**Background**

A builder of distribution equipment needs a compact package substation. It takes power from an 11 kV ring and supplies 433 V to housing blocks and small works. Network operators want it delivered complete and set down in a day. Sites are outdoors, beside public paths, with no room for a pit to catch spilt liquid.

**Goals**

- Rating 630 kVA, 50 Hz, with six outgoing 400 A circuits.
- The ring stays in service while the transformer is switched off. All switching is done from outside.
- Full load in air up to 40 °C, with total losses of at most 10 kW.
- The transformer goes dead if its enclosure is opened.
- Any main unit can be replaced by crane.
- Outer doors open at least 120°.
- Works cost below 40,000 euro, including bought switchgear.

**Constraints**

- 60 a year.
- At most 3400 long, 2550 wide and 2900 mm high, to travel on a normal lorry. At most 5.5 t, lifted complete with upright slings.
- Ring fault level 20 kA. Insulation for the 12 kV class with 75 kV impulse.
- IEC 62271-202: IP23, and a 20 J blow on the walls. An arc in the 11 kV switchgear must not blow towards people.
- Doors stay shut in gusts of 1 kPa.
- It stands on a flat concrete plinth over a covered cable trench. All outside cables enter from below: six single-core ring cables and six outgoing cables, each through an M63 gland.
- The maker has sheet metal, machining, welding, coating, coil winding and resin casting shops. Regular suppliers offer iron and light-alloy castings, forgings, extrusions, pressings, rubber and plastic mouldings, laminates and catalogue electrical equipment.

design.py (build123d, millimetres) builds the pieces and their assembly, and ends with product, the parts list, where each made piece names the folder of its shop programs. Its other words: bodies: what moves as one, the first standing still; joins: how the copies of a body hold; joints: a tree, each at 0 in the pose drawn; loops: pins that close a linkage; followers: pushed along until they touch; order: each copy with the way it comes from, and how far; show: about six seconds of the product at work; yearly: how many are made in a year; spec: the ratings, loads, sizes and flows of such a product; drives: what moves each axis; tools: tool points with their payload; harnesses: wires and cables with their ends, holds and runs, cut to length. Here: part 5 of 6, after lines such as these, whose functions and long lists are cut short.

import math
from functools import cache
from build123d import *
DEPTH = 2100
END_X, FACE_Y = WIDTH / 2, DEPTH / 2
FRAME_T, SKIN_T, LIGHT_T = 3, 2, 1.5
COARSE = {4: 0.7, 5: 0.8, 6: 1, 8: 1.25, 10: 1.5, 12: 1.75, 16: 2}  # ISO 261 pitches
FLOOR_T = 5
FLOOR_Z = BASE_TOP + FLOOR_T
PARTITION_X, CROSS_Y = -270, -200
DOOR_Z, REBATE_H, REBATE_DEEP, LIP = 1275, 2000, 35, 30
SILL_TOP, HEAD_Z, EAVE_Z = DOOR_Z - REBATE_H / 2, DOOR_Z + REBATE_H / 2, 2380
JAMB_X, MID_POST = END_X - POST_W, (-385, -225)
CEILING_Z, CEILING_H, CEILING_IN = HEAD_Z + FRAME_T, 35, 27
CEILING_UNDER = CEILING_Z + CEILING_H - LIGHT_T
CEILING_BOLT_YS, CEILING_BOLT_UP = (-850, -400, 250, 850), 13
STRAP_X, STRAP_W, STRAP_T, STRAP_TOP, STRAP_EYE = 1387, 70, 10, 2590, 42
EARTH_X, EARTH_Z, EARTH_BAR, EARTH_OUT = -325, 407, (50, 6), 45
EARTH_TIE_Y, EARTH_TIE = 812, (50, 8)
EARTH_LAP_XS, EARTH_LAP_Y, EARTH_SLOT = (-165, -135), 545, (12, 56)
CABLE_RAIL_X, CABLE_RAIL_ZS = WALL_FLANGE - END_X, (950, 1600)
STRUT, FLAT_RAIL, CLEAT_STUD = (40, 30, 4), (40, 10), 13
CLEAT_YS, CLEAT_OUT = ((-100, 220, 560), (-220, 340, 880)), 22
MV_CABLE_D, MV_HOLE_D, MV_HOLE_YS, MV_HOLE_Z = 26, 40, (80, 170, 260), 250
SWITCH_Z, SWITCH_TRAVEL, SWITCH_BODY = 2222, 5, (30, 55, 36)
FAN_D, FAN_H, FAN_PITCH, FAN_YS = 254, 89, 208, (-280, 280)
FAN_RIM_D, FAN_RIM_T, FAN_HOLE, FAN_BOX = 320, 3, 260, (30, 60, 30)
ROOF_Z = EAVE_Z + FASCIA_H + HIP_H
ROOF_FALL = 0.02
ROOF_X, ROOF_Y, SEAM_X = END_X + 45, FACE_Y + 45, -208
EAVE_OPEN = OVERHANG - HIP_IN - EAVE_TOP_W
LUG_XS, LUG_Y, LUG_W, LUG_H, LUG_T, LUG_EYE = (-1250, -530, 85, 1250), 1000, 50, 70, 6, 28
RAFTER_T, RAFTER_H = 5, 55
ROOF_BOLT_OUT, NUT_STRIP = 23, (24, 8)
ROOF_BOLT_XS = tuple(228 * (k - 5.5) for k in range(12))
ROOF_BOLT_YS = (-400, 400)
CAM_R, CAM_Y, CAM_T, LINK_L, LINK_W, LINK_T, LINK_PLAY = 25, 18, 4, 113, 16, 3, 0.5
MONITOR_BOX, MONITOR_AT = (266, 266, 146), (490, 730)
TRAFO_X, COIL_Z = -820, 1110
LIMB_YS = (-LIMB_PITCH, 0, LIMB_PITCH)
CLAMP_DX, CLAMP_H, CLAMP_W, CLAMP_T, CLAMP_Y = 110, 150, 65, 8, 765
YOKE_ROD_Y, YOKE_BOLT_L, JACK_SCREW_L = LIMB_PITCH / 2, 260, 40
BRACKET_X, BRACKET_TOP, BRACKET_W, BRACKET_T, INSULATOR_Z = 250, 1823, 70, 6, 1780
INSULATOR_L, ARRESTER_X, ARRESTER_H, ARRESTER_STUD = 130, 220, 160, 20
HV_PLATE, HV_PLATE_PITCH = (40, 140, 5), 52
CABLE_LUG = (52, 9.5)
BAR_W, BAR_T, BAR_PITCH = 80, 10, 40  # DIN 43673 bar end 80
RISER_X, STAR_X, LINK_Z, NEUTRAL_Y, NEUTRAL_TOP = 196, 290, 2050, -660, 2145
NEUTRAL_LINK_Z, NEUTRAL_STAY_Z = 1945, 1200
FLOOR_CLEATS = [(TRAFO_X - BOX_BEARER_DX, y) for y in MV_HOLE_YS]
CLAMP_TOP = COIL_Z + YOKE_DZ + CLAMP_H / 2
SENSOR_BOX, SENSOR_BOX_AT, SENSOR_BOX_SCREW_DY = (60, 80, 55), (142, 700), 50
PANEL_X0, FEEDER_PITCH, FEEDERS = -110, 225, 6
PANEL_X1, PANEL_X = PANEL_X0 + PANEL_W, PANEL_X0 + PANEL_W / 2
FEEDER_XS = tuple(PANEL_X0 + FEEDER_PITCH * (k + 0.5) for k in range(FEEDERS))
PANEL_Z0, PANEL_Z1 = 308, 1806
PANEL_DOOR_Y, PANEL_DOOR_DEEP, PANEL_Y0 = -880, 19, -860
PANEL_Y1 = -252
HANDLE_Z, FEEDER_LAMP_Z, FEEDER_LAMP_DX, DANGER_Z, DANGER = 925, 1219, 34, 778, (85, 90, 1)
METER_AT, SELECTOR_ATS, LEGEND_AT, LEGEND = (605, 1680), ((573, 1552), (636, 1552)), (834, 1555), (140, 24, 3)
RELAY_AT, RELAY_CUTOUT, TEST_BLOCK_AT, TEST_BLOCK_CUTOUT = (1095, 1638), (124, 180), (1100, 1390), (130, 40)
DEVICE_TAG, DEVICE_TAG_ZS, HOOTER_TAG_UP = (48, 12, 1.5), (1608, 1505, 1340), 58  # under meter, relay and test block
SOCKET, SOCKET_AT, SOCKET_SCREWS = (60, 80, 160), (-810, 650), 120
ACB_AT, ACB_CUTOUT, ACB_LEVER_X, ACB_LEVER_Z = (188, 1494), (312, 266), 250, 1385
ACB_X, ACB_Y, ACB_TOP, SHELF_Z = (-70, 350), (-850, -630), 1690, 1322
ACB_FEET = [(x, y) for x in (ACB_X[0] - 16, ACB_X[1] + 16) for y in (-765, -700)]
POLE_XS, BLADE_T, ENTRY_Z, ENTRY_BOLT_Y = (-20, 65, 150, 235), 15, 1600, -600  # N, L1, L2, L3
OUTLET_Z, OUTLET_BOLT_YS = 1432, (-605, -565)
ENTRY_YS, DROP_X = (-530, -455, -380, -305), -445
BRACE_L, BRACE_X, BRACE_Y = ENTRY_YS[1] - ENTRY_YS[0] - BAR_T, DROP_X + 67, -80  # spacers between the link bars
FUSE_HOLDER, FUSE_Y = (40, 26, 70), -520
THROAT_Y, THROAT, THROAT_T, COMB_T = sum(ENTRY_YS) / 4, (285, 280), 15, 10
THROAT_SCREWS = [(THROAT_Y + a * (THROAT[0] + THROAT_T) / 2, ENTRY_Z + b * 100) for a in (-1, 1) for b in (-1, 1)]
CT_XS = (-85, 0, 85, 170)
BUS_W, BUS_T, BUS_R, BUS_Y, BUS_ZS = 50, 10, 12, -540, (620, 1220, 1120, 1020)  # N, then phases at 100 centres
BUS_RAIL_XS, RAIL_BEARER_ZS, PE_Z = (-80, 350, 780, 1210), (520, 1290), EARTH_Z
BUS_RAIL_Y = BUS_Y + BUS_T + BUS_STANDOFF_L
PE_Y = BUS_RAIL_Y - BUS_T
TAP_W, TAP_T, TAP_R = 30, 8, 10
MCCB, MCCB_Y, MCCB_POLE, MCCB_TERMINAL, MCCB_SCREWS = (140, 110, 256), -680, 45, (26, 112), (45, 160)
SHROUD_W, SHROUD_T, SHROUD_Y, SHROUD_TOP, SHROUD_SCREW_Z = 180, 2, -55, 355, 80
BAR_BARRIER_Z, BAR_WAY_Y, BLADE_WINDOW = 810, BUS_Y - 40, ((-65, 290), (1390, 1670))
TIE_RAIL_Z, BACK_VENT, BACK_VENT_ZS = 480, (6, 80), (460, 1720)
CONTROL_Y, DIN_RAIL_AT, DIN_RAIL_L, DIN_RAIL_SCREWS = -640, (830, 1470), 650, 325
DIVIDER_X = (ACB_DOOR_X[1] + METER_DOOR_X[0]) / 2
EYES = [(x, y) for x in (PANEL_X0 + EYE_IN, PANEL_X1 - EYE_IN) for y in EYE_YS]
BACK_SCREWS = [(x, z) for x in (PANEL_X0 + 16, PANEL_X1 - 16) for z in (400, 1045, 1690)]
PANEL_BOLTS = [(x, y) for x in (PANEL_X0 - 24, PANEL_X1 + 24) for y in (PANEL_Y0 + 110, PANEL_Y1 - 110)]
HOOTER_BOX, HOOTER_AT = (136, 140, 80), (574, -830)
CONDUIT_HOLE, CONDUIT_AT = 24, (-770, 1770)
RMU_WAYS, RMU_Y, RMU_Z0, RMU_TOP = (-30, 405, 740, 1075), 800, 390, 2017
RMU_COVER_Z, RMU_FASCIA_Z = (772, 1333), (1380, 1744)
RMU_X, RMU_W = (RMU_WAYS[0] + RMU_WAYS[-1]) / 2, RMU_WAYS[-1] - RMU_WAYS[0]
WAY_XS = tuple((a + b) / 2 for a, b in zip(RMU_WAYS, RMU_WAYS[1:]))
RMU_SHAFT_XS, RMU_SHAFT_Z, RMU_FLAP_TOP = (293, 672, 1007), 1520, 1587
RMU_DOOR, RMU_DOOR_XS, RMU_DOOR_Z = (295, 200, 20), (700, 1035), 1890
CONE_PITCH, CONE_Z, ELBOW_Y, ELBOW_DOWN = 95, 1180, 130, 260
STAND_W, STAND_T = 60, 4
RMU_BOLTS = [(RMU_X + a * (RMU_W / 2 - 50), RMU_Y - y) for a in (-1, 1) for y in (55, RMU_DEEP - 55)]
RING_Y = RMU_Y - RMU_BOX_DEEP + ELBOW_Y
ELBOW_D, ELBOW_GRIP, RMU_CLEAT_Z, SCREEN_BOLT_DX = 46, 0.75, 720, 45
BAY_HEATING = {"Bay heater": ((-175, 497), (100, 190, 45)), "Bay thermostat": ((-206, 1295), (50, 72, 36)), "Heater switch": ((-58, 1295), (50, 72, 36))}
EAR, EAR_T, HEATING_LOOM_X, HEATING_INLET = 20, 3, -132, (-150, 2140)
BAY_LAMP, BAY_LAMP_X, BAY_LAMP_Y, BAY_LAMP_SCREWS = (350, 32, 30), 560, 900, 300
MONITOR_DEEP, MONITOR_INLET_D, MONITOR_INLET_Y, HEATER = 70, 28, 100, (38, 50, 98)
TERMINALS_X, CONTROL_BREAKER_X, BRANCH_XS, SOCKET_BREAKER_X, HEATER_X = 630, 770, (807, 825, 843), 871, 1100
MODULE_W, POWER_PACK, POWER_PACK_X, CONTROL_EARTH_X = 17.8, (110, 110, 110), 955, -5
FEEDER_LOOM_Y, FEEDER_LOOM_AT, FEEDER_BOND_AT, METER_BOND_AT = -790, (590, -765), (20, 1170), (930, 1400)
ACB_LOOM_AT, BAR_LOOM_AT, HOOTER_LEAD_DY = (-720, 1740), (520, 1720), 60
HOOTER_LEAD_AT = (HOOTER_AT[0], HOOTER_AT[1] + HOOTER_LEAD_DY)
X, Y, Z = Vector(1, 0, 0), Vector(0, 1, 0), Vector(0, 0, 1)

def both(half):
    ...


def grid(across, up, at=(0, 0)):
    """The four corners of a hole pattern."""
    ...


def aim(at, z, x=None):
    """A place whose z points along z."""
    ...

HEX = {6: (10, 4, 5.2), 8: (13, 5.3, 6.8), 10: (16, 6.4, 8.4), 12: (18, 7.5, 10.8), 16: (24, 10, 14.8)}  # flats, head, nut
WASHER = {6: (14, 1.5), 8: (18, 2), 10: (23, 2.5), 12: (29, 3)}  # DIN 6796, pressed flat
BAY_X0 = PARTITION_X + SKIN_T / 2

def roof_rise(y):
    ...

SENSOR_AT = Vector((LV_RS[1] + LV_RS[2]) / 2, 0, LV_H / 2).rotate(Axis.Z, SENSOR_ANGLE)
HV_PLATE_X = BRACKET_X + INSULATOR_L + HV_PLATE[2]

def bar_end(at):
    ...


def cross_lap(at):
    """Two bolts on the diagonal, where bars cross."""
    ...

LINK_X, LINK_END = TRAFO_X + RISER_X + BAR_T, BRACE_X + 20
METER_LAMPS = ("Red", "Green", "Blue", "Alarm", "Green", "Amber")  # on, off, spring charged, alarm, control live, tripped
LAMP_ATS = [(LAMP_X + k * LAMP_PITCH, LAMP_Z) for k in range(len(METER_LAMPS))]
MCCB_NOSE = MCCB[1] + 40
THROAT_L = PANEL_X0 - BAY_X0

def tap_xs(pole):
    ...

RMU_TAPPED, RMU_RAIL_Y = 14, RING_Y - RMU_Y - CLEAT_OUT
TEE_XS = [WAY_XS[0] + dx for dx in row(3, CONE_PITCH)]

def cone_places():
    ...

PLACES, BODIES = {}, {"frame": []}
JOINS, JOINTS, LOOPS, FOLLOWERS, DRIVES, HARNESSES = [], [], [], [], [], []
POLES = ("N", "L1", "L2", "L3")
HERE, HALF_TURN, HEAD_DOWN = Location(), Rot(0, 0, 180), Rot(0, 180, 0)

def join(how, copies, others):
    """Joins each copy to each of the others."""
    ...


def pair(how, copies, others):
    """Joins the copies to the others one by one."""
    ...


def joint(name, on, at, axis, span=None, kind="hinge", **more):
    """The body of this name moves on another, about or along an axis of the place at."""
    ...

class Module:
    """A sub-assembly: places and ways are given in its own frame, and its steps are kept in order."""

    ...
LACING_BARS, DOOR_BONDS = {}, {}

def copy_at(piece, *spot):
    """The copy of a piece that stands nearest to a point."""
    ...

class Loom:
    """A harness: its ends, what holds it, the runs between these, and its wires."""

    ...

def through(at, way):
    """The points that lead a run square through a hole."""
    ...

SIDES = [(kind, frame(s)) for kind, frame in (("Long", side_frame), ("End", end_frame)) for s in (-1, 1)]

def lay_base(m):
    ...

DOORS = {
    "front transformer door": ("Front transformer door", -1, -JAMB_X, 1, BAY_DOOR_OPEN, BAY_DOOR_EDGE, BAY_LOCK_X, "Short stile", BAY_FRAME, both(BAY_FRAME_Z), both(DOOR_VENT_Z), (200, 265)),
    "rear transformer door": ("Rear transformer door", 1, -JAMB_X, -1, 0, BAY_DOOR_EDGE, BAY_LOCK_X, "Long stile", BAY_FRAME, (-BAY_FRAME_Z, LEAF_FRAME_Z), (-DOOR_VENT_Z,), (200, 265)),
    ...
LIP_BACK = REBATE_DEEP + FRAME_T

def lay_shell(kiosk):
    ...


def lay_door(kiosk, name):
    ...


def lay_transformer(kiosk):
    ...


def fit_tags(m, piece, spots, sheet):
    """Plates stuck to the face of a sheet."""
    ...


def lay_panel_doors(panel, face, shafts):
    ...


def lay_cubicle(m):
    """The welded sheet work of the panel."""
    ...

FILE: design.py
def lay_panel(kiosk):
    m = Module("panel")
    face = lay_cubicle(m)
    throat = Module("throat")
    cheeks = throat.put("Throat cheek", [Pos(BAY_X0, y, ENTRY_Z) for y, _ in THROAT_SCREWS[::2]])
    lids = [Pos(BAY_X0 + THROAT_L / 2, THROAT_Y, ENTRY_Z + z) for z in (-THROAT[1] / 2 - THROAT_T, THROAT[1] / 2)]
    join("glue", throat.put("Throat lid", lids, X * 200), cheeks)
    m.take(throat, -X * 50)
    m.fasten("Screw M6x16", [(PANEL_X0 + SKIN_T, *p) for p in THROAT_SCREWS], X, then=[-Y * 30, Z * 400])

    m.put("Panel earth bar", [Pos(0, PE_Y, PE_Z)], -X * 1500)
    halves = ((BUS_RAIL_XS[:2], X * 110), (BUS_RAIL_XS[2:], -X * 110))
    for xs, inward in halves:
        m.fasten("Bolt M8x20", [(x, PE_Y, PE_Z) for x in xs], -Y, then=[inward, Z * 60, Y * 400])
        m.put("Busbar support", [aim((x, BUS_RAIL_Y, z), -Y) for x in xs for z in BUS_ZS], -Y * 20, inward, Y * 400)
    m.fasten("Screw M6x10", [(CONTROL_EARTH_X, PE_Y - 1, PE_Z)], -Y, then=[Z * 60, Y * 400])
    for pole, z in zip(POLES, BUS_ZS):
        m.put(f"Busbar {pole}", [Pos(0, BUS_Y, z)], Y * (BAR_WAY_Y - BUS_Y), Z * 1300)
    for xs, inward in halves:
        m.fasten("Bolt M8x20", [(x, BUS_Y, z) for x in xs for z in BUS_ZS], -Y, then=[inward, -Z * 50, Y * 400])
    shafts = []
    for k, x in enumerate(FEEDER_XS, 1):
        breaker, spot = f"feeder breaker {k}", m.within(Pos(x, MCCB_Y, HANDLE_Z))
        shafts += spot.step(spot.place("Feeder breaker") + spot.place("Breaker shaft", body=breaker), -Y * 220)[1:]
        joint(breaker, "frame", spot.at, Y, (0, 90))
    m.fasten("Screw M5x30", [(x, MCCB_Y - 24, z) for u in FEEDER_XS for x, z in grid(*MCCB_SCREWS, (u, HANDLE_Z))], -Y)
    for k in (1, 2, 3):
        m.put(f"Feeder tap {POLES[k]}", [Pos(x, 0, 0) for x in tap_xs(k)], Z * (5 if k < 3 else 60), -Y * 60)
        m.fasten("Washer bolt M10x25", [(x, MCCB_Y - MCCB_TERMINAL[0] - TAP_T, HANDLE_Z + MCCB_TERMINAL[1]) for x in tap_xs(k)], -Y)
        m.fasten("Washer bolt M10x20", [(x, BUS_Y - TAP_T, BUS_ZS[k]) for x in tap_xs(k)], -Y, then=[-Y * 20, Z * (HANDLE_Z - BUS_ZS[k]), Y * 400] if k > 1 else [])
    for pole, x, z in zip(POLES, POLE_XS, BUS_ZS):
        m.put(f"Dropper {pole}", [Pos(x, 0, 0)], Y * 15, Z * 1300)
        m.fasten("Washer bolt M12x25", [(x, BUS_Y, z)], -Y, then=[-Y * 20, X * (PANEL_X - x)])

    pivot = Pos(ACB_LEVER_X, PANEL_DOOR_Y + 2, ACB_LEVER_Z)
    parts = m.step(m.place("Air circuit breaker") + m.place("Charging lever", [pivot], "charging lever"), Z * 10, X * 15, -Y * 400)
    joint("charging lever", "frame", pivot, X, (0, 60), holds_by=parts)
    m.fasten("Bolt M10x25", [(*p, SHELF_Z + 5) for p in ACB_FEET], Z, 5 + FRAME_T, nuts_then=[-Z * 30, X * 8, -Y * 300])
    m.fasten("Washer bolt M12x30", [(x, y, OUTLET_Z - BUS_T) for x in POLE_XS for y in OUTLET_BOLT_YS], -Z, then=[X * 300])
    m.put("Terminal shroud", [Pos(x, MCCB_Y, HANDLE_Z) for x in FEEDER_XS], -Y * 220)
    m.fasten("Screw M4x10", [(x, MCCB_Y - MCCB[1] - SHROUD_T, HANDLE_Z + SHROUD_SCREW_Z) for x in FEEDER_XS], -Y)
    socket = m.within(Pos(PANEL_X0, *SOCKET_AT))
    socket.put("Service socket", [HERE], -X * 40)
    socket.fasten("Screw M4x10", [(SKIN_T, 0, z) for z in both(SOCKET_SCREWS / 2)], X, then=[X * 60, -Y * 150])

    control = m.within(Pos(DIN_RAIL_AT[0], CONTROL_Y, DIN_RAIL_AT[1]))
    rail = control.put("Mounting rail", [HERE], -Y * 250)
    control.fasten("Tapping screw 4.8x13", [(x, -1, 0) for x in both(DIN_RAIL_SCREWS / 2)], -Y)
    for piece, xs in (("Terminal row", [TERMINALS_X]), ("Control breaker", [CONTROL_BREAKER_X]), ("Branch breaker", BRANCH_XS), ("Socket breaker", [SOCKET_BREAKER_X]),
                      ("Power pack", [POWER_PACK_X]), ("Panel heater", [HEATER_X])):
        for x in xs:
            join("snap", control.put(piece, [Pos(x - DIN_RAIL_AT[0], -7.5, 0)], -Y * 250), rail)
    m.put("Panel back", [Pos(0, PANEL_Y1, 0)], Y * 30)
    m.fasten("Tapping screw 4.8x13", [(x, PANEL_Y1 + SKIN_T, z) for x, z in BACK_SCREWS], Y)
    lay_panel_doors(m, face, shafts)
    kiosk.take(m, Z * 2300)
    for side, way in ((PANEL_BOLTS[:2], [Z * 115, -Y * 800]), (PANEL_BOLTS[2:], [Z * 150])):
        kiosk.fasten("Bolt M12x25", [(*p, FLOOR_Z + FRAME_T) for p in side], Z, FRAME_T + FLOOR_T, then=way)


def lay_connections(m):
    """The bars between transformer and incoming breaker, then the panel's top."""
    for k, pole in enumerate(POLES):
        bar = Module(f"entry bar {pole}")
        bar.put(f"Entry bar {pole}", [Pos(0, 0, ENTRY_Z)])
        bar.put("Current transformer", [Pos(CT_XS[k], ENTRY_YS[k], ENTRY_Z)], -X * 750)
        bar.fasten("Screw M5x30", [(CT_XS[k], ENTRY_YS[k] + BAR_T / 2 + 30, ENTRY_Z)], Y)
        if k:
            bar.put("Control fuse", [Pos(POLE_XS[k] - BLADE_T / 2, FUSE_Y, ENTRY_Z)], X * 30)
        m.take(bar, Z * (BAR_W + 5), X * 480, -Y * 16, Z * 750)
    m.fasten("Washer bolt M12x30", [(x - BLADE_T / 2 - BAR_T, ENTRY_BOLT_Y, ENTRY_Z + dz) for x in POLE_XS for dz in both(BAR_PITCH / 2)], -X)
    for turn in (Rot(180, 0, 0), HERE):
        m.within(Pos(BAY_X0 - SKIN_T, THROAT_Y, ENTRY_Z) * turn).put("Bar comb", [HERE], Z * 100, -X * 15, Y * 380, -X * 35)
    m.fasten("Screw M6x25", [(BAY_X0 - SKIN_T - COMB_T, *p) for p in THROAT_SCREWS], -X, then=[-X * 40, Z * 1000])
    lay_neutral_link(m)
    for pole, y in list(zip(POLES, ENTRY_YS))[::-1]:
        m.put(f"Link bar {pole}", [Pos(0, 0, LINK_Z)], Z * 400)
        m.put("Flexible link", [aim((DROP_X, y - BAR_T / 2, (LINK_Z + ENTRY_Z) / 2), -Y, X)], -Y * 5, Z * 850)
        m.fasten("Washer bolt M12x40", [(x, y - 1.5 * BAR_T, z) for level in (LINK_Z, ENTRY_Z) for x, z in cross_lap((DROP_X, level))], -Y, 2 * BAR_T)
        # Each spacer's stud passes through its bar into the one before, so that the forces of a short circuit cancel.
        if pole != "N":
            m.put("Bar spacer", [aim((BRACE_X, y - BAR_T / 2, LINK_Z), -Y)], -Y * 30)
        if pole == "L3":
            m.put("Bar spacer", [aim((LINK_X + BAR_T + BRACE_L, BRACE_Y, LINK_Z), -X)], -X * 30)
    m.fasten("Washer bolt M8x20", [(BRACE_X, ENTRY_YS[0] - BAR_T / 2, LINK_Z)], -Y)
    m.fasten("Washer bolt M8x20", [(LINK_X, BRACE_Y, LINK_Z)], -X)
    laps = [(TRAFO_X + RISER_X, y) for y in LIMB_YS] + [(TRAFO_X + STAR_X - BAR_T, NEUTRAL_Y)]
    m.fasten("Washer bolt M12x40", [(x, *p) for x, y in laps for p in bar_end((y, LINK_Z))], -X, 2 * BAR_T)

    lid = Module("panel top")
    top = lid.put("Panel top", [Pos(0, 0, PANEL_Z1)])
    spot = lid.within(Pos(*HOOTER_AT, PANEL_Z1 + SKIN_T + HOOTER_BOX[1] / 2))
    box = spot.put("Hooter box", [HERE], Z * 30)
    join("weld", top + spot.put("Hooter box back", [aim((0, HOOTER_BOX[2], 0), Y, X)], Y * 30), box)
    join("snap", lid.put("Conduit grommet", [aim((*HOOTER_LEAD_AT, PANEL_Z1), -Z)], -Z * 30), top)
    join("snap", spot.put("Hooter", [HERE], -Y * 70), box)
    fit_tags(spot, "Device tag", [(0, HOOTER_TAG_UP)], box)
    m.take(lid, Z * 650)
    m.put("Eye bolt", [Pos(*p, PANEL_Z1 + SKIN_T) for p in EYES], Z * 30)


def lay_switchgear(kiosk):
    m = kiosk.within(Pos(0, RMU_Y, 0))
    case = m.place("Ring main unit")
    parts = case + m.place("Voltage indicator", [Pos(x + 82, 10, 1450) for x in RMU_WAYS[:3]])
    for k, x in enumerate(RMU_SHAFT_XS, 1):
        shaft, flap = Pos(x, 0, RMU_SHAFT_Z), Pos(x, 15, RMU_FLAP_TOP - 5)
        turning = m.place("Switch shaft", [shaft], f"ring switch {k}")
        parts += turning + m.place("Shaft flap", [flap], f"shaft flap {k}")
        joint(f"ring switch {k}", "frame", m.at * shaft, Y, (-90, 90), holds_by=case + turning)
        joint(f"shaft flap {k}", "frame", m.at * flap, X, (0, 100), holds_by="hand")
    for k, x in enumerate(RMU_DOOR_XS, 1):
        door = m.within(Pos(x, RMU_DOOR[2], RMU_DOOR_Z), f"control door {k}")
        parts += door.place("Control door") + door.place("Control buttons")
        if k == 2:
            parts += door.place("Voltage indicator", [Pos(-151, 0, -56)])
        joint(door.body, "frame", door.at, -Z, (0, 100), after=SWITCHGEAR_OPEN)
    kiosk.step(parts, Z * 2100)
    for x, y in RMU_BOLTS:
        kiosk.fasten("Washer bolt M12x20", [(x, y, RMU_Z0 - STAND_T)], -Z, then=[X * math.copysign(120, x - RMU_X)])
    m.put("Cable cleat", [aim((x, RMU_RAIL_Y, RMU_CLEAT_Z), Y, X) for x in TEE_XS], Y * 30, Z * 150, Y * 300)
    m.fasten("Bolt M8x16", [(x + SCREEN_BOLT_DX, RMU_RAIL_Y + 1.5, RMU_CLEAT_Z) for x in TEE_XS], Y, then=[Z * 150, Y * 300])
    elbows = m.put("Cable elbow", cone_places()[:3], Y * 120)
    for k, (x, piece) in enumerate(zip(WAY_XS, ("Tee cable cover", "Ring cable cover", "Ring cable cover")), 1):
        at = Pos(x, 0, sum(RMU_COVER_Z) / 2)
        m.put(piece, [at], Y * 100, body=f"cable cover {k}")
        joint(f"cable cover {k}", "frame", m.at * at, Y, (0, 100), "slide", comes_out=True)  # it is first lifted off its hooks, with the cable earthed
    return elbows


SWITCHGEAR_OPEN = {"rear locking leaf": 90, "rear plain leaf": 90}


def lay_mv_cables(elbows, studs):
    """Each phase runs from its elbow, under the transformer and up the end wall to its terminal plate and arrester."""
    wall_x = CABLE_RAIL_X + CLEAT_OUT
    lengths = ((1185, 1015, 668, 900), (1045, 965, 668, 900), (905, 1085, 750, 875))
    drop, across = CONE_Z - ELBOW_DOWN - RMU_CLEAT_Z, PARTITION_X - FLOOR_CLEATS[0][0] + 2
    for k, (pole, y, (to_wall, to_low, to_high, to_coil)) in enumerate(zip(POLES[1:], LIMB_YS, lengths)):
        x, cable = TEE_XS[2 - k], Loom(f"HV cable {pole}", elbows[2])
        lug = Vector(TRAFO_X - HV_PLATE_X - CABLE_LUG[1], y, INSULATOR_Z + HV_PLATE_PITCH + CABLE_LUG[0])
        cable.end("switch", "Ring main unit-1", (x, RING_Y, CONE_Z - ELBOW_DOWN), -Z, by="mould", drawn=elbows[2 - k])
        cable.end("coil", studs[k], lug, Z, by="mould", drawn=f"Cable lug-{k + 1}")
        cable.hold("box", (x, RING_Y, RMU_CLEAT_Z), -Z, by=copy_at("Cable cleat", x, RING_Y, RMU_CLEAT_Z))
        cable.hold("wall", (PARTITION_X, MV_HOLE_YS[k], MV_HOLE_Z), -X, by=f"Cable grommet-{k + 1}")
        for n, name in enumerate(("low", "high")):
            cable.hold(name, (wall_x, CLEAT_YS[n][k], CABLE_RAIL_ZS[n]), Z, by=f"Cable cleat-{3 * n + k + 1}")
        cable.hold("floor", (*FLOOR_CLEATS[k], FLOOR_Z + CLEAT_OUT), -X, by=copy_at("Cable cleat", *FLOOR_CLEATS[k], FLOOR_Z))
        cable.run("switch", drop, "box", to_wall, (x, RING_Y, RMU_Z0 + 20), "wall", across, "floor", to_low, (wall_x, CLEAT_YS[0][k], 560), "low", to_high, "high")
        cable.run("high", to_coil, ((wall_x + lug.X) / 2, (CLEAT_YS[1][k] + y) / 2, 2070), "coil", cover="red shrink")
        cable.cable("1x95 screened XLPE cable 11 kV", MV_CABLE_D, "switch", "coil", [[f"HV {pole}", "1", "1", "black", 33]])  # copper: 20 kA for 0.46 s

        # The screen is earthed at the switch's end only, so that no current circulates in it.
        screen, stud = Loom(f"Screen of {pole}", elbows[2]), (x + SCREEN_BOLT_DX, RMU_Y + RMU_RAIL_Y, RMU_CLEAT_Z)
        screen.end("elbow", elbows[2 - k], (x, RING_Y + ELBOW_D / 2, CONE_Z - ELBOW_DOWN + 15), Y, by="lead")
        screen.run("elbow", 260, screen.device("rail", "Bolt M8x16", stud, Z, Y, by="ring M8"))
        screen.net("PE", "35 mm2 green-yellow flex", "elbow.1", "rail.1")


def lay_earthing(kiosk):
    """The links of panel and ring main unit, and the bar that joins them to the transformer, the shell and the site's earth."""
    t, halves = EARTH_BAR[1], [kiosk.within(Pos(0, 0, EARTH_Z) * turn) for turn in (HERE, Rot(180, 0, 0))]
    for m in halves:
        m.put("Earth link", [HERE], -X * 305, -Y * 320, -X * 240, -Y * 400)
        m.fasten("Washer bolt M10x20", [(x, PE_Y - t, 0) for x in EARTH_LAP_XS], -Y, then=[-Y * 650])
    kiosk.put("Main earth bar", [Pos(EARTH_X, 0, EARTH_Z)], -Y * (DEPTH + 100))
    kiosk.fasten("Washer bolt M10x30", [(EARTH_X - t / 2 - EARTH_TIE[1], y, EARTH_Z) for y in both(EARTH_TIE_Y)], -X)
    kiosk.fasten("Bolt M12x30", [(EARTH_X - t / 2, y, EARTH_Z) for y in both(EARTH_LAP_Y)], -X, 2 * t, nuts_then=[Z * 100, -X * 100, Z * 2000])


def lay_neutral_link(kiosk):
    t = EARTH_BAR[1]
    kiosk.put("Neutral link", [Pos(0, NEUTRAL_Y, 0)], Z * 2100)
    kiosk.fasten("Washer bolt M10x20", [(TRAFO_X + STAR_X + t, NEUTRAL_Y, NEUTRAL_LINK_Z)], X)
    kiosk.fasten("Washer bolt M10x20", [(EARTH_X - t / 2, NEUTRAL_Y, NEUTRAL_STAY_Z)], -X, then=[-Y * 60, Z * 1300])
    kiosk.fasten("Bolt M12x30", [(EARTH_X - 1.5 * t, NEUTRAL_Y, EARTH_Z)], -X, 2 * t, then=[-Y * 60, Z * 2100], nuts_then=[-Y * 60, Z * 100, -X * 100, Z * 2000])


def on_roof(x, y):
    """A place on the roof's sloping top."""
    return Pos(x, y, ROOF_Z + roof_rise(y)) * Rot(-math.copysign(math.degrees(math.atan(ROOF_FALL)), y), 0, 0) * Pos(0, 0, SKIN_T)


def lay_roof(kiosk):
    for piece in ("Transformer ceiling", "Panel ceiling", "Switchgear ceiling"):
        kiosk.put(piece, [Pos(0, 0, CEILING_Z)], Z * 350)
    for ys in (CEILING_BOLT_YS[:2], CEILING_BOLT_YS[2:]):
        seats = [(BAY_X0 + LIGHT_T, y, CEILING_Z + CEILING_BOLT_UP) for y in ys]
        kiosk.fasten("Bolt M6x16", seats, X, SKIN_T + 2 * LIGHT_T, then=(-Z * 80, X * 100), nuts_then=(-X * 50, -Z * 80, -X * 100))

    m, eaves = Module("roof"), []
    xs = sorted((*LUG_XS, SEAM_X, (LUG_XS[2] + LUG_XS[3]) / 2, *both(END_X + EAVE_OPEN - RAFTER_T / 2)))
    rafters = m.put("Rafter", [Pos(x, 0, ROOF_Z) for x in xs])
    for kind, frame in SIDES:
        side = m.within(frame * Pos(0, 0, EAVE_Z))
        eaves += side.put(f"{kind} eave", [HERE], -Y * 150)
        join("weld", side.put(f"{kind} nut strip", [Pos(0, -ROOF_BOLT_OUT, SKIN_T)], Y * 80), eaves[-1:])
    join("weld", eaves[2:] + rafters, eaves[:2])
    sheets = []
    for s, piece in ((-1, "Left roof sheet"), (1, "Right roof sheet")):
        sheet = m.put(piece, [Pos(0, 0, ROOF_Z)], Z * 50)
        collars = m.put("Strap collar", [on_roof(s * STRAP_X, y) for y in both(FACE_Y + STRAP_T / 2)], Z * 30)
        join("weld", sheet, collars + eaves[:2] + [rafter for rafter, x in zip(rafters, xs) if (x - SEAM_X) * s >= 0])
        sheets += sheet
    for s in (-1, 1):
        lugs = m.within(on_roof(0, s * LUG_Y)).put("Roof lug", [Pos(x, 0, 0) for x in LUG_XS], Z * 80)
        pair("weld", lugs, [rafters[xs.index(x)] for x in LUG_XS])
        pair("weld", lugs, [sheets[x > SEAM_X] for x in LUG_XS])  # all round, against rain
        join("weld", m.put("Seam cap", [on_roof(SEAM_X, s * ROOF_Y / 2)], Z * 50), sheets)
    kiosk.take(m, Z * 300)
    for kind, frame in SIDES:
        kiosk.within(frame).fasten("Contact bolt M8x16", [(x, -ROOF_BOLT_OUT, EAVE_Z - FRAME_T) for x in (ROOF_BOLT_XS if kind == "Long" else ROOF_BOLT_YS)], -Z)

    under = kiosk.within(Pos(0, 0, CEILING_UNDER))
    for k, y in enumerate(FAN_YS, 1):
        fan, spot, out = f"fan {k}", under.within(Pos(TRAFO_X, y, 0)), Y * math.copysign(FACE_Y, y)
        parts = spot.step(spot.place("Fan case") + spot.place("Fan rotor", body=fan), -Z * 170, out)
        spot.fasten("Tapping screw 4.8x13", [(*p, -FAN_RIM_T) for p in grid(FAN_PITCH, FAN_PITCH)], -Z, then=[-Z * 80, out])
        joint(fan, "frame", spot.at, Z)
        DRIVES.append({"joint": fan, "by": parts, "rated": 0.12, "peak": 0.2, "speed": 16200, "brake": False})
    for s in (-1, 1):
        spot = under.within(Pos(BAY_LAMP_X, s * BAY_LAMP_Y, 0))
        spot.put("Bay light", [HERE], -Z * 100, Y * (200 * s))
        spot.fasten("Tapping screw 4.8x13", [(x, 0, -EAR_T) for x in both(BAY_LAMP_SCREWS / 2)], -Z, then=[-Z * 85, Y * (200 * s)])


CONTROL, NEUTRAL, EARTH = "1 mm2 grey flex", "1 mm2 black flex", "1.5 mm2 green-yellow flex"
PHASE_COLOURS = ("black", "red", "yellow", "blue")
TERMINAL_Y, RAIL_Z = CONTROL_Y - 25, DIN_RAIL_AT[1]


def behind(at, deep):
    """The back of a device in a panel door."""
    return (at[0], PANEL_DOOR_Y + deep, at[1])


def wire_metering():
    """From the incoming bars and their current transformers to the control breakers, the main breaker and the meter door."""
    neutral = (POLE_XS[0] - BLADE_T / 2 - BAR_T, ENTRY_BOLT_Y, ENTRY_Z + BAR_PITCH / 2)
    w = Loom("Metering and control", copy_at("Washer bolt M12x30", neutral))  # laid while the panel's top is still off
    bars = w.lace("bar chamber", (-290, -200, -110, -20, 100), (8, 10, 12, 14, 14))
    upper = w.lace("upper", (-270, -130, 0, 70, 140, 220), 22)
    lower = w.lace("lower", (0, 70, 140), 9)
    door = w.lace("meter door", (270, 150, 20, -90, -200), (20, 21, 19, 16, 9))
    w.run(w.device("bar", "Washer bolt M12x30", neutral, Z, -X, by="ring M12"), 440, bars[0], cover="sleeve")
    for k in (1, 2, 3):
        top = (POLE_XS[k] - BLADE_T / 2 + FUSE_HOLDER[0] - 8, FUSE_Y, ENTRY_Z + FUSE_HOLDER[2] / 2)
        w.run(w.device(f"fuse {k}", "Control fuse", top, Z), 350, bars[k], cover="sleeve")
    for k, (x, y, tie, length) in enumerate(zip(CT_XS, ENTRY_YS, bars, (360, 295, 235, 185))):
        w.run(w.device(f"ct {k}", "Current transformer", (x, y, ENTRY_Z + 60), Z, pitch=12), length, tie, cover="sleeve")
    w.run(bars[-1], 590, *through((BAR_LOOM_AT[0], CONTROL_Y, BAR_LOOM_AT[1]), -Y), upper[0], cover="ties")
    w.run(w.device("acb", "Air circuit breaker", (ACB_X[1] - 35, -800, ACB_TOP), Z, Y), 390, *through((DIVIDER_X, *ACB_LOOM_AT), X), upper[0], cover="sleeve")
    w.run(w.device("terminals", "Terminal row", (TERMINALS_X, TERMINAL_Y, RAIL_Z + 24), Z), 145, upper[1])
    breakers = [("meter", "Control breaker", CONTROL_BREAKER_X, 0, 130), *zip(("control", "fans", "lights"), ["Branch breaker"] * 3, BRANCH_XS, (1, 1, 1), (165, 148, 130)),
                ("socket", "Socket breaker", SOCKET_BREAKER_X, 2, 172)]
    for duty, piece, x, tie, length in breakers:
        w.run(w.device(f"{duty} line", piece, (x, TERMINAL_Y, RAIL_Z + 45), Z, pitch=MODULE_W), length, upper[2 + tie])
        w.run(w.device(f"{duty} load", piece, (x, TERMINAL_Y, RAIL_Z - 45), -Z, pitch=MODULE_W), length - 20, lower[tie])
    w.run(w.device("pack", "Power pack", (POWER_PACK_X + 10, TERMINAL_Y - 50, RAIL_Z + POWER_PACK[2] / 2), Z), 135, upper[3])
    w.run(lower[2], 335, (DIN_RAIL_AT[0] + 215, CONTROL_Y - 40, RAIL_Z), upper[4], cover="ties")
    w.run(w.device("heater", "Panel heater", (HEATER_X, TERMINAL_Y, RAIL_Z - HEATER[2] / 2), -Z), 185, lower[2])
    w.run(upper[-1], 395, door[0], cover="spiral")
    w.run(w.device("test", "Test block", behind(TEST_BLOCK_AT, 25), Y, pitch=10), 185, door[1])
    w.run(w.device("relay", "Protection relay", behind(RELAY_AT, 110), Y, pitch=12), 275, door[1], cover="ties")
    w.run(w.end("door", *DOOR_BONDS["meter door"], Z, Y, "ring M6"), 110, door[2])
    w.run(w.device("meter", "Meter", behind(METER_AT, 60), Y), 325, door[3], cover="ties")
    for k, (at, length) in enumerate(zip(SELECTOR_ATS, (145, 185)), 1):
        w.run(w.device(f"selector {k}", "Selector body", behind(at, 60), Y), length, door[-k])
    for k, (at, colour, tie, length) in enumerate(zip(LAMP_ATS, METER_LAMPS, (4, 4, 3, 3, 2, 2), (150, 115) * 3), 1):
        w.run(w.device(f"lamp {k}", f"{colour} lamp", behind(at, 45), Y), length, door[tie])

    w.net("N", "2.5 mm2 black flex", "bar.1", "terminals.N1", "socket line.N", amps=6)
    for k, branch in enumerate((["control line.1"], ["fans line.1"], ["lights line.1", "socket line.L"]), 1):
        heavy, light = (f"{area} mm2 {PHASE_COLOURS[k]} flex" for area in (2.5, 1))
        w.net(f"L{k}", heavy, f"fuse {k}.1", f"meter line.{k}", *branch, amps=7 if k == 3 else 2)
        w.net(f"V{k}", light, f"meter load.{k}", f"test.V{k}", f"meter.V{k}", amps=0.1)
        w.net(f"I{k}", heavy, f"ct {k}.S1", f"test.I{k}", f"meter.I{k}", amps=5)
    # The currents of the three phases and the neutral return through the relay, which so sees only what flows to earth.
    w.net("I0", "2.5 mm2 black flex", "ct 0.S1", "test.I0", "relay.1", "meter.I0", amps=5)
    w.net("IN", "2.5 mm2 black flex", "relay.2", "test.IN", *(f"ct {k}.S2" for k in (3, 2, 1, 0)), amps=5)
    w.net("IN>PE", EARTH, "ct 0.S2", "terminals.PE1")
    w.net("PE", EARTH, "terminals.PE2", "door.1")
    for net, *pins in (("CONTROL", "control load.1", "pack.L", "terminals.C1"), ("CONTROL", "acb.COM", "terminals.C2", "lamp 5.1"),
                       ("FANS", "fans load.1", "terminals.F"), ("LIGHTS", "terminals.L", "lights load.1", "heater.1"),
                       ("+24V", "terminals.P", "pack.P", "relay.3", "selector 1.1"), ("0V", "acb.M", "terminals.M", "pack.M", "lamp 4.2"), ("TRIP", "acb.TRIP", "relay.4", "selector 1.2"), ("HOLD", "acb.HOLD", "terminals.U"),
                       ("ON", "acb.ON", "lamp 1.1"), ("OFF", "acb.OFF", "lamp 2.1"), ("CHARGED", "acb.CHARGED", "lamp 3.1"), ("TRIPPED", "acb.TRIPPED", "lamp 6.1"),
                       ("ALARM", "terminals.A", "pack.FAIL", "lamp 4.1", "selector 2.1"), ("HOOTER", "selector 2.2", "terminals.H")):
        w.net(net, CONTROL, *pins, amps=1)
    w.net("SOCKET L", CONTROL, "socket load.L", "terminals.SL", amps=5)
    w.net("SOCKET N", NEUTRAL, "socket load.N", "terminals.SN", amps=5)
    for pins in (("meter.N", "test.N", "terminals.N2", "pack.N", "heater.2"), ("terminals.N3", *(f"lamp {k}.2" for k in (6, 5, 3, 2, 1)))):
        w.net("N", NEUTRAL, *pins, amps=1)


def wire_hooter():
    """The only lead that is undone to lift the panel's top."""
    w = Loom("Hooter lead", "Eye bolt-4")
    w.device("hooter", "Hooter", (HOOTER_AT[0], HOOTER_AT[1] + 45, PANEL_Z1 + HOOTER_BOX[1] / 2), Y, by="lead")
    w.device("terminals", "Terminal row", (TERMINALS_X + 96, TERMINAL_Y, RAIL_Z + 24), Z)
    tie, = w.lace("upper", [-170], 6)
    w.run("hooter", 380, *through((*HOOTER_LEAD_AT, PANEL_Z1), -Z), tie, 135, "terminals", cover="sleeve")
    w.net("HOOTER", CONTROL, "terminals.H", "hooter.1", amps=0.2)
    w.net("0V", CONTROL, "terminals.M", "hooter.2", amps=0.2)


def wire_feeders():
    """Each breaker's changeover contact lights the red or the green lamp on its door."""
    w, ways = Loom("Feeder lamps", "@meter door"), range(1, FEEDERS + 1)
    stations = [x - PANEL_X for x in FEEDER_XS]
    ties = w.lace("shelf", stations[:3], (10, 14, 15), "ties") + w.lace("shelf", stations[3:], (14, 12, 10), "ties")
    w.device("terminals", "Terminal row", (TERMINALS_X + 36, TERMINAL_Y, RAIL_Z - 24), -Z)
    w.run("terminals", 205, (*FEEDER_LOOM_AT, SHELF_Z + 12), w.hold("fork", (*FEEDER_LOOM_AT, SHELF_Z - 15), -Z), cover="ties")
    for tie, length in zip(ties[2:], (190, 100)):
        w.run("fork", length, tie, cover="ties")
    for k, x, tie in zip(ways, FEEDER_XS, ties):
        door, = w.lace(f"feeder door {k}", [0], 10)
        w.run(w.device(f"breaker {k}", "Feeder breaker", (x + 30, MCCB_Y - MCCB_NOSE + 20, HANDLE_Z + 60), Z), 345, tie, cover="ties")
        w.run(tie, 300, (x - 70, FEEDER_LOOM_Y - 10, 1110), door, cover="spiral")
        w.run(w.end(f"door {k}", *DOOR_BONDS[f"feeder door {k}"], -X, Y, "ring M6"), 95, door)
        for colour, state, dx, length in zip(("Red", "Green"), ("ON", "OFF"), both(FEEDER_LAMP_DX), (100, 150)):
            w.run(w.device(f"{colour} {k}", f"{colour} lamp", behind((x + dx, FEEDER_LAMP_Z), 45), Y), length, door)
            w.net(f"{state} {k}", CONTROL, f"breaker {k}.{state}", f"{colour} {k}.1", amps=0.1)
        w.net("CONTROL", CONTROL, f"terminals.C1{k}", f"breaker {k}.COM", amps=0.1)
        w.net("N", NEUTRAL, f"terminals.N1{k}", f"Red {k}.2", f"Green {k}.2", amps=0.1)
        w.net("PE", EARTH, f"terminals.PE1{k}", f"door {k}.1")
    side, = w.lace("socket", [0], 6)
    w.run(w.device("socket", "Service socket", (PANEL_X0 + 6, *SOCKET_AT), X, Y, by="lead"), 290, side, 445, ties[0], cover="sleeve")
    for net, wire, pin in (("SOCKET L", CONTROL, "L"), ("SOCKET N", NEUTRAL, "N"), ("PE", EARTH, "PE")):
        w.net(net, wire, f"terminals.S{pin}", f"socket.{pin}", amps=5)
    # The earth terminals, and all that is bonded to them, are wired to the panel's earth bar.
    rail = w.hold("rail", (CONTROL_EARTH_X - 55, MCCB_Y + STRUT[1] / 2, TIE_RAIL_Z + STRUT[0] / 2 + 2), X, tie="Rail bearer-1")
    w.run(side, 490, (PANEL_X0 + 25, SOCKET_AT[0], 600), rail, 260, w.device("earth bar", "Screw M6x10", (CONTROL_EARTH_X, PE_Y, PE_Z), Z, -Y, by="ring M6"))
    w.net("PE", "2.5 mm2 green-yellow flex", "terminals.PE", "earth bar.1")


def sensor_cores(k):
    return [[f"T{k}{core}", f"T{k}{core}", f"T{k}{core}", colour, 0.001] for core, colour in zip("ABC", ("white", "red", "red"))]


def sensor_gland(s):
    return (TRAFO_X + SENSOR_BOX_AT[0], SENSOR_BOX_AT[1] + s * SENSOR_BOX[1] / 4, CLAMP_TOP + SENSOR_BOX[2] + 15)


def wire_sensors():
    """The probes' sleeved leads come out from under the upper clamp, slant away from the live bars and run along its top; the last goes straight to the box."""
    w, x = Loom("Winding sensors", "Sensor box-1"), TRAFO_X + CLAMP_DX + CLAMP_W + 10
    ties = w.lace("clamp", (-380, -150, 180, 380, 540), 7)
    box = w.device("box", "Sensor box", sensor_gland(-1), Z, by="lead")
    w.run(ties[-1], 170, box)
    for k, (y, goal, length) in enumerate(zip(LIMB_YS, (ties[0], ties[2], box), (355, 355, 415)), 1):
        top = SENSOR_AT + (TRAFO_X, y, COIL_Z)
        slant = [(x, top.Y + aside, CLAMP_TOP - down) for aside, down in ((20, CLAMP_H + 10), (55, 0))]
        w.run(w.device(f"probe {k}", "Winding sensor", top, Z, by="lead"), length, *slant, goal, cover="sleeve")
        w.cable("3x0.14 PTFE cable", 3, f"probe {k}", "box", sensor_cores(k))

def wire_services():
    """From the panel to the temperature monitor, the fans, the door switches, the bay lights and the HV breaker's undervoltage release."""
    w, cover = Loom("Kiosk services"), "sleeve"
    divider, incomer, riser, corner = (w.lace(bar, [0], 14)[0] for bar in ("divider", "incomer", "riser", "switchgear bay"))
    door, = w.lace("rear transformer door", [0], 22)
    trunk = w.lace("front partition", (-200, -20, 120, 310), (14, 12, 12, 12), cover) + w.lace("rear partition", (-310, -220, 200), 12, cover)
    w.taut(trunk[3], trunk[4], cover)
    heads = {-1: w.lace("front head", (320, 130, -60), 8, cover), 1: w.lace("rear head", (320, 130, -60, -320), (15, 15, 15, 22), cover)}
    bays = {-1: w.lace("panel bay head", (-560, -200, 150, 520), 7, cover), 1: w.lace("switchgear bay head", (-540, -370, 520), (8, 8, 15), cover)}
    w.device("terminals", "Terminal row", (TERMINALS_X - 45, TERMINAL_Y, RAIL_Z - 24), -Z)
    w.run("terminals", 235, divider, 555, *through((DIVIDER_X, *CONDUIT_AT), -X), incomer, cover=cover)
    w.run(incomer, 605, *through((PANEL_X0, *CONDUIT_AT), -X), riser, 430, *through((PARTITION_X, CONDUIT_AT[0], SWITCH_Z), -X), trunk[0], cover="grey conduit 10")
    w.run(riser, 390, bays[-1][0], cover=cover)
    w.run(trunk[-1], 390, *through((PARTITION_X, -CONDUIT_AT[0], SWITCH_Z), X), corner, 430, bays[1][0], cover=cover)
    release = w.device("rmu", "Ring main unit", (RMU_WAYS[-1], RMU_Y - 80, RMU_DOOR_Z), X, Y)
    w.run(bays[1][-1], 720, (JAMB_X + 60, RMU_Y + 100, RMU_TOP + 80), release, cover="grey conduit 10")
    for k, (y, tie) in enumerate(zip(FAN_YS, (1, 5)), 1):
        fan = w.device(f"fan {k}", "Fan case", (TRAFO_X + FAN_RIM_D / 2, y, CEILING_UNDER - FAN_BOX[2] / 2), X, Y)
        w.run(fan, 455, trunk[tie], cover="grey conduit 10")
    for s, side, end in ((-1, "front", 0), (1, "rear", -1)):
        back = s * (FACE_Y - LIP_BACK - FRAME_T - SWITCH_BODY[1])
        w.run(trunk[end], 505, heads[s][0], cover=cover)
        for duty, u, length in zip(("trip", "alarm"), DOORS[f"{side} transformer door"][-1], (245, 175)):
            w.run(w.device(f"{side} {duty}", "Door switch", (u - JAMB_X, back, SWITCH_Z), Y * -s), length, heads[s][2], cover=cover)
        _, _, jamb, *_, (u,) = DOORS[f"{side} locking leaf"]
        w.run(w.device(f"{side} switch", "Door switch", (jamb + s * u, back, SWITCH_Z), Y * -s), 185, bays[s][-1 - end], cover=cover)
        light = (BAY_LAMP_X - BAY_LAMP[0] / 2, s * BAY_LAMP_Y, CEILING_Z + CEILING_H - BAY_LAMP[2] / 2)
        w.run(w.device(f"{side} light", "Bay light", light, -X, Y), 170, bays[s][1], cover=cover)
        w.net(f"{side.upper()} LIGHT", CONTROL, f"{side} switch.22", f"{side} light.1", amps=0.1)
    drop = w.lace("cross partition", (560, 110, -40, -560), 9, cover)
    w.run(trunk[2], 480, *through((PARTITION_X, *HEATING_INLET), X), drop[0], cover=cover)
    for (piece, ((x, z), (_, high, deep))), tie, length in zip(BAY_HEATING.items(), drop[::-1], (230, 185, 180)):
        top = Vector(x, CROSS_Y + deep - 10, z + high / 2)
        w.run(w.device(piece.lower(), piece, top, Z), length, ((x + HEATING_LOOM_X) / 2, CROSS_Y + 40, top.Z + 70), tie, cover=cover)
    x, z = MONITOR_AT[0] - JAMB_X, DOOR_Z + MONITOR_AT[1]
    w.device("monitor", "Temperature monitor", (x, FACE_Y - MONITOR_DEEP, z), -Y, pitch=5)
    inlet = Vector(x, FACE_Y - SKIN_T - MONITOR_INLET_Y, z - MONITOR_BOX[1] / 2)
    w.run(heads[1][-1], 470, door, 520, w.hold("inlet", inlet, Z, by="Monitor grommet-1"), cover="grey conduit 16")
    w.run("inlet", 160, "monitor")
    w.run(w.device("sensors", "Sensor box", sensor_gland(1), Z, by="lead"), 505, heads[1][1])
    w.cable("9x0.14 screened cable", 6, "sensors", "monitor", [core for k in (1, 2, 3) for core in sensor_cores(k)])

    # The monitor starts the fans at 90 C and sounds the alarm at 140 C. The releases of the HV breaker and the air circuit breaker are held in through both shut transformer doors
    # and the monitor's 150 C contact: an open door, a hot winding, a broken wire or a dead supply trips both breakers and bars them from closing.
    # EN 50013 contacts: a shut door makes 13-14, for the release; an open door makes 21-22, for the alarm and the lights.
    for net, *pins in (("+24V", "terminals.P", "front trip.13", "front alarm.21", "rear alarm.21", "monitor.P"), ("0V", "terminals.M", "rmu.2", "monitor.M"),
                       ("FRONT SHUT", "front trip.14", "rear trip.13"), ("DOORS SHUT", "rear trip.14", "monitor.R1"), ("HOLD", "terminals.U", "monitor.R2", "rmu.1"),
                       ("FANS", "terminals.F", "monitor.F1"), ("FANS ON", "monitor.F2", "fan 2.L", "fan 1.L"), ("ALARM", "terminals.A", "front alarm.22", "rear alarm.22", "monitor.A"),
                       ("LIGHTS", "terminals.L", "front switch.21", "heater switch.1", "rear switch.21"),
                       ("HEATING", "heater switch.2", "bay thermostat.1"), ("HEATING ON", "bay thermostat.2", "bay heater.L")):
        w.net(net, CONTROL, *pins, amps=1)
    w.net("N", NEUTRAL, "terminals.N1", "front light.2", "fan 1.N", "bay heater.N", "fan 2.N", "rear light.2", amps=1)
    w.net("PE", EARTH, "terminals.PE1", "fan 1.PE", "bay heater.PE", "fan 2.PE", "monitor.PE")


def lay_kiosk():
    kiosk = Module("kiosk")
    lay_base(kiosk)
    lay_shell(kiosk)
    studs = lay_transformer(kiosk)
    lay_panel(kiosk)
    lay_mv_cables(lay_switchgear(kiosk), studs)
    lay_earthing(kiosk)
    lay_connections(kiosk)
    lay_roof(kiosk)
    for name in DOORS:
        lay_door(kiosk, name)
    for wire in (wire_sensors, wire_feeders, wire_metering, wire_hooter, wire_services):
        wire()
    return kiosk.steps


ORDER = lay_kiosk()

# ======== Materials and bought parts

BLUE, PANEL_BLUE, BLACK, WHITE = "#1c5cd0 paint", "#1f7bf2 paint", "#16181a paint", "#dfe4ea paint"
RESIN, GREY, DARK = "#b52d10 plastic", "#bccdd3 paint", "black plastic"
SHEET, STEEL = "steel DC01", "mild steel S235"
MADE = [
    (STEEL, BLACK, "Stool, Switchgear stand, Arc duct, Foot plate, Leg, Front base channel, Rear base channel, End base channel, Floor bearer, Transformer bearer, Strap block, Transformer floor, Panel floor, Switchgear floor"),
    (SHEET, BLACK, "Long plinth, End plinth"),
    (SHEET, BLUE, "Front sill, Rear sill, End sill, Front head, Rear head, End head, Corner post, Front middle post, Rear middle post, Plain wall, Vented wall, Wall louvre, Wall screen"),
    (SHEET, BLUE, "Front partition, Rear partition, Cross partition, Partition filler, Transformer ceiling, Panel ceiling, Switchgear ceiling"),
    (SHEET, BLUE, "Long eave, End eave, Left roof sheet, Right roof sheet, Seam cap"),
    (SHEET, BLUE, "Front transformer door, Rear transformer door, Plain leaf, Locking leaf, Window leaf, Leaf stile, Short stile, Long stile, Leaf rail, Door rail, Meeting strip"),
    (SHEET, BLUE, "Door louvre, Door screen, Monitor box, Monitor lid"),
    (STEEL, BLUE, "Rafter, Long nut strip, End nut strip, Strap collar, Padlock tab, Cable rail, Short lacing bar, Medium lacing bar, Long lacing bar"),
    ("structural steel S355", BLUE, "Lifting strap, Roof lug"),
    ("structural steel S355", BLACK, "Side skirt, End skirt"),
    ("stainless steel 304", "stainless steel", "Rod guide, Earth boss, Earth spacer, Switch bracket"),
    (STEEL, "zinc steel", "Lock cam, Lock link, Lock rod, Pressure plate"),
    (STEEL, "#9c3018 paint", "Flitch plate"),
    ("PC", "clear", "Wall pane"),
    ("aluminium 5052-H32", "aluminium", "Feeder gland plate, Ring gland plate, Relief flap"),
    ("aluminium 5052-H32", "#d8434a paint", "Danger plate"),
    ("acrylic", DARK, "Legend plate, Circuit tag"),
    ("acrylic", "white plastic", "Device tag"),
    ("PC V0", "clear", "Terminal shroud"),
    ("grain-oriented electrical steel", "#9c3018 paint", "Yoke, Outer limb, Middle limb"),
    (STEEL, WHITE, "Lower clamp, Upper clamp, Clamp end plate, Clamp lug, Jack bar, Flitch pin, Skid, Skid block, Insulator bracket, Earth arm"),
    ("aluminium winding", RESIN, "LV winding"),
    ("aluminium winding", "aluminium", "HV winding"),
    ("cast epoxy", RESIN, "HV coil casting, Coil block, Post insulator"),
    ("insulation winding", "#c9b27c plastic", "Barrier tube"),
    ("pultruded GRP", "#c9b27c plastic", "Duct stick, Rod sleeve"),
    ("GPO-3 laminate", "#a3222a plastic", "Yoke packer, Riser packer, Core pad, Throat cheek, Throat lid, Bar comb"),
    ("phenolic laminate", "#5e3a2c plastic", "Earth bushing"),
    ("rubber EPDM", RESIN, "Block cushion"),
    ("silicone", RESIN, "Block pad"),
    ("rubber NBR", "black rubber", "Skid mount"),
    ("brass C360", "brass", "Terminal insert, Tap insert"),
    ("copper ETP", "copper", "Short delta link, Long delta link"),
    ("copper ETP", "#c9796e plastic", "Line lead"),
    ("copper ETP", "tin", "Tap link, HV terminal plate, Core earth strap"),
    ("copper ETP", WHITE, "Arrester earth bar"),
    ("copper ETP", "copper", "Main earth bar, Earth link, Neutral link, Panel earth bar, Feeder tap L1, Feeder tap L2, Feeder tap L3"),
    ("copper ETP", "copper", ", ".join(f"{kind} {pole}" for kind in ("Busbar", "Dropper") for pole in POLES)),
    ("aluminium 6101-T6", "aluminium", ", ".join(f"{kind} {pole}" for kind in ("Link bar", "Entry bar") for pole in POLES)),
    ("aluminium 6101-T6", "aluminium", "Star bar, Neutral riser"),
    ("aluminium 1350", "aluminium", "Phase lead, Star lead"),
    (STEEL, "zinc steel", "Earth strap"),
    (STEEL, "#2e9a78 paint", "Floor earth strip, Earth tie"),
    (SHEET, PANEL_BLUE, "Panel face, Left panel side, Right panel side, Panel back, Panel top, Breaker shelf"),
    (STEEL, PANEL_BLUE, "Breaker plate"),
    (SHEET, PANEL_BLUE, "Feeder divider, Meter divider, Feeder door, Incomer door, Meter door, Hooter box, Hooter box back"),
    (STEEL, PANEL_BLUE, "Lifting bar, Busbar rail, Rail bearer"),
    (SHEET, BLUE, "Rear vented wall, Outlet louvre, Outlet screen, Heater partition"),
    (STEEL, WHITE, "Star bar bracket"),
    ("GPO-3 laminate", "#a3222a plastic", "Yoke washer"),
    (SHEET, BLUE, "Window guard"),
    (SHEET, PANEL_BLUE, "Bar barrier, Incomer barrier"),
]


def thread(d, pitch, start, end, male=False):
    return {"male": male, "d": d, "pitch": pitch, "from": list(start), "to": list(end)}


def bought(name, material, finish, grams=None, threads=()):
    return {"bought": name, "material": material, "finish": finish, **({"grams": grams} if grams else {}), **({"threads": list(threads)} if threads else {})}


RMU = "ring main unit 12 kV 630 A 20 kA, two load switches and a vacuum breaker with self-powered relay and 24 V undervoltage release"
ACB = "air circuit breaker, fixed, 4-pole 1250 A 50 kA, with 24 V shunt trip and 24 V undervoltage release"
BREAKER = "moulded case circuit breaker 3-pole 400 A 50 kA with rotary mechanism, spreaders and terminal cover"
HANDLE = "door-coupled rotary handle with detents and door interlock"
LATCH = "snap-in quarter-turn latch with knob, cam and friction spring"
LOCK = "T-handle lock, M22 barrel, 8 square"
SWITCH = "plunger limit switch 240 V 6 A, 1 NO + 1 NC, M12 barrel"
PACK = "tripping power pack, 240 V in, 24 V 2 A out (10 A for 1 s, fuse T6.3 A), with sealed lead battery 1.2 Ah, mains failure contact, timed battery cut-off and battery start button"
FAN = "axial fan 254 x 89 in a wall ring with guard, external rotor motor 240 V 60 W"
METER = "multifunction meter 96 x 96, 240 V 3 W"
RELAY = "earth fault relay 5 A, flush case"
SELECTOR = "three-position selector switch 22 mm, 240 V 10 A"
STANDARDS = {"Bolt": "ISO4017", "Lock nut": "ISO7040", "Screw": "ISO7045", "Tapping screw": "TAPPING", "Rivet": "RIVET"}
BOUGHT = {
    **{piece: {"bought": f"{STANDARDS[kind]} {size}"} for piece in PLACES for kind, _, size in [piece.rpartition(" ")] if kind in STANDARDS},
    **{f"Washer nut M{d}": bought(f"hexagon nut M{d} with captive conical washer", "steel", "zinc steel", threads=[thread(d, COARSE[d], (0, 0, WASHER[d][1]), (0, 0, WASHER[d][1] + HEX[d][2]))])
       for d in WASHER},
    **{f"Washer bolt M{d}x{length}": bought(f"hexagon bolt M{d} x {length} with captive conical washer", "steel", "zinc steel", threads=[thread(d, COARSE[d], (0, 0, 0), (0, 0, WASHER[d][1] - length), True)])
       for d, length in ((6, 12), (8, 16), (8, 20), (8, 30), (10, 20), (10, 25), (10, 30), (12, 20), (12, 25), (12, 30), (12, 40))},
    # Its teeth bite through the coat, and earth the roof.
    "Contact bolt M8x16": bought("hexagon bolt M8 x 16 with captive toothed contact washer", "steel", "zinc steel", threads=[thread(8, 1.25, (0, 0, 0), (0, 0, WASHER[8][1] - 16), True)]),
    "Yoke bolt": bought(f"hexagon bolt DIN 931 M12 x {YOKE_BOLT_L}", "steel", "zinc steel", threads=[thread(12, 1.75, (0, 0, 49 - YOKE_BOLT_L), (0, 0, -YOKE_BOLT_L), True)]),
    "Jack screw": bought(f"hexagon adjusting screw M12 x {JACK_SCREW_L} with lock nut", "steel", "zinc steel", threads=[thread(12, 1.75, (0, 0, 0), (0, 0, -JACK_SCREW_L), True)]),
    "Ring nut": bought("lock nut M22 x 1", "steel", "zinc steel", threads=[thread(22, 1, (0, 0, 0), (0, 5, 0))]),
    "Eye bolt": bought("eye bolt DIN 580 M12", "steel", "zinc steel", threads=[thread(12, 1.75, (0, 0, 0), (0, 0, -20.5), True)]),
    "Gland plug": bought("blanking grommet for M63", "rubber EPDM", "black rubber"),
    "Cable grommet": bought("cable grommet 40 x 26", "rubber EPDM", "black rubber"),
    "Conduit grommet": bought("cable grommet 24 x 16", "rubber EPDM", "black rubber"),
    "Monitor grommet": bought("conduit grommet 28 x 21 for 1.5 mm sheet", "rubber EPDM", "black rubber"),
    "Shelf grommet": bought("cable grommet 24 x 16 for 3 mm sheet", "rubber EPDM", "black rubber"),
    "Temperature monitor": bought("three-channel Pt100 temperature monitor 96 x 96 with three relays, IP65 front, 24 V 5 W", "PC", DARK, 450),
    "Bay light": bought("LED enclosure light 240 V 5 W, class II", "PC", "white plastic", 200),
    "Service socket": bought("metal-clad switched socket outlet 240 V 6 A with cap", "aluminium", "light grey paint", 450,
                             [thread(4, 0.7, (0, 0, z), (-10, 0, z)) for z in both(SOCKET_SCREWS / 2)]),
    "Panel heater": bought("touch-safe PTC enclosure heater 240 V 30 W with thermostat and thermal fuse", "PA6-GF30", DARK, 200),
    "Bay heater": bought("guarded enclosure heater 240 V 100 W with thermal fuse", "aluminium", "light grey paint", 600),
    "Bay thermostat": bought("enclosure thermostat 0 to 60 C, 240 V 10 A", "PC", "white plastic", 80),
    "Heater switch": bought("surface switch 240 V 6 A", "PC", "white plastic", 70),
    "Wall gasket": bought("glazing rubber for 2 mm sheet and 4 mm glass, ring 520 x 270", "rubber EPDM", "black rubber"),
    "Door gasket": bought("glazing rubber for 2 mm sheet and 4 mm glass, ring 304 x 584", "rubber EPDM", "black rubber"),
    "Door pane": bought("toughened safety glass EN 12150, 294 x 574 x 4", "glass", "clear"),
    "Transformer door seal": bought("edge seal, ring 887 x 1990", "rubber EPDM", "#3d4c55 rubber"),
    "Leaf seal": bought("edge seal, ring 744 x 1990", "rubber EPDM", "#3d4c55 rubber"),
    "Hinge frame leaf": bought("weld-on butt hinge 120", "steel", BLUE),
    "Hinge door leaf": bought("weld-on butt hinge 120", "steel", BLUE),
    "Panel hinge fixed": bought("weld-on cabinet hinge 60", "steel", PANEL_BLUE),
    "Panel hinge leaf": bought("weld-on cabinet hinge 60", "steel", PANEL_BLUE),
    "Lock barrel": bought(LOCK, "zinc", "chrome", threads=[thread(22, 1, (0, 0, 0), (0, 16, 0), True)]),
    "Lock handle": bought(LOCK, "zinc", BLACK, threads=[thread(6, 1, (0, CAM_Y + CAM_T - 0.2, 0), (0, CAM_Y - 10, 0))]),
    "Latch housing": bought(LATCH, "PA6", DARK),
    "Latch knob": bought(LATCH, "PA6", DARK),
    "Latch cam": bought(LATCH, "steel", "zinc steel"),
    "Door switch": bought(SWITCH, "zinc", "light grey paint", 140, [thread(12, 1, (0, 0, 0), (0, -16, 0), True)]),
    "Switch plunger": bought(SWITCH, "steel", "stainless steel"),
    "Fan case": bought(FAN, "aluminium", BLACK, 1800),
    "Fan rotor": bought(FAN, "PBT-GF30", DARK, 600),
    "Cable cleat": bought("cable cleat 26 with M8 stud", "PA6-GF30", DARK, threads=[thread(8, 1.25, (0, 0, 0), (0, 0, -CLEAT_STUD), True)]),
    "Surge arrester": bought("surge arrester 9 kV 5 kA", "silicone", "#c8d0d4 plastic", 600,
                             [thread(10, 1.5, (0, 0, 0), (0, 0, -ARRESTER_STUD), True), thread(8, 1.25, (0, 0, ARRESTER_H - 8), (0, 0, ARRESTER_H + 6), True)]),
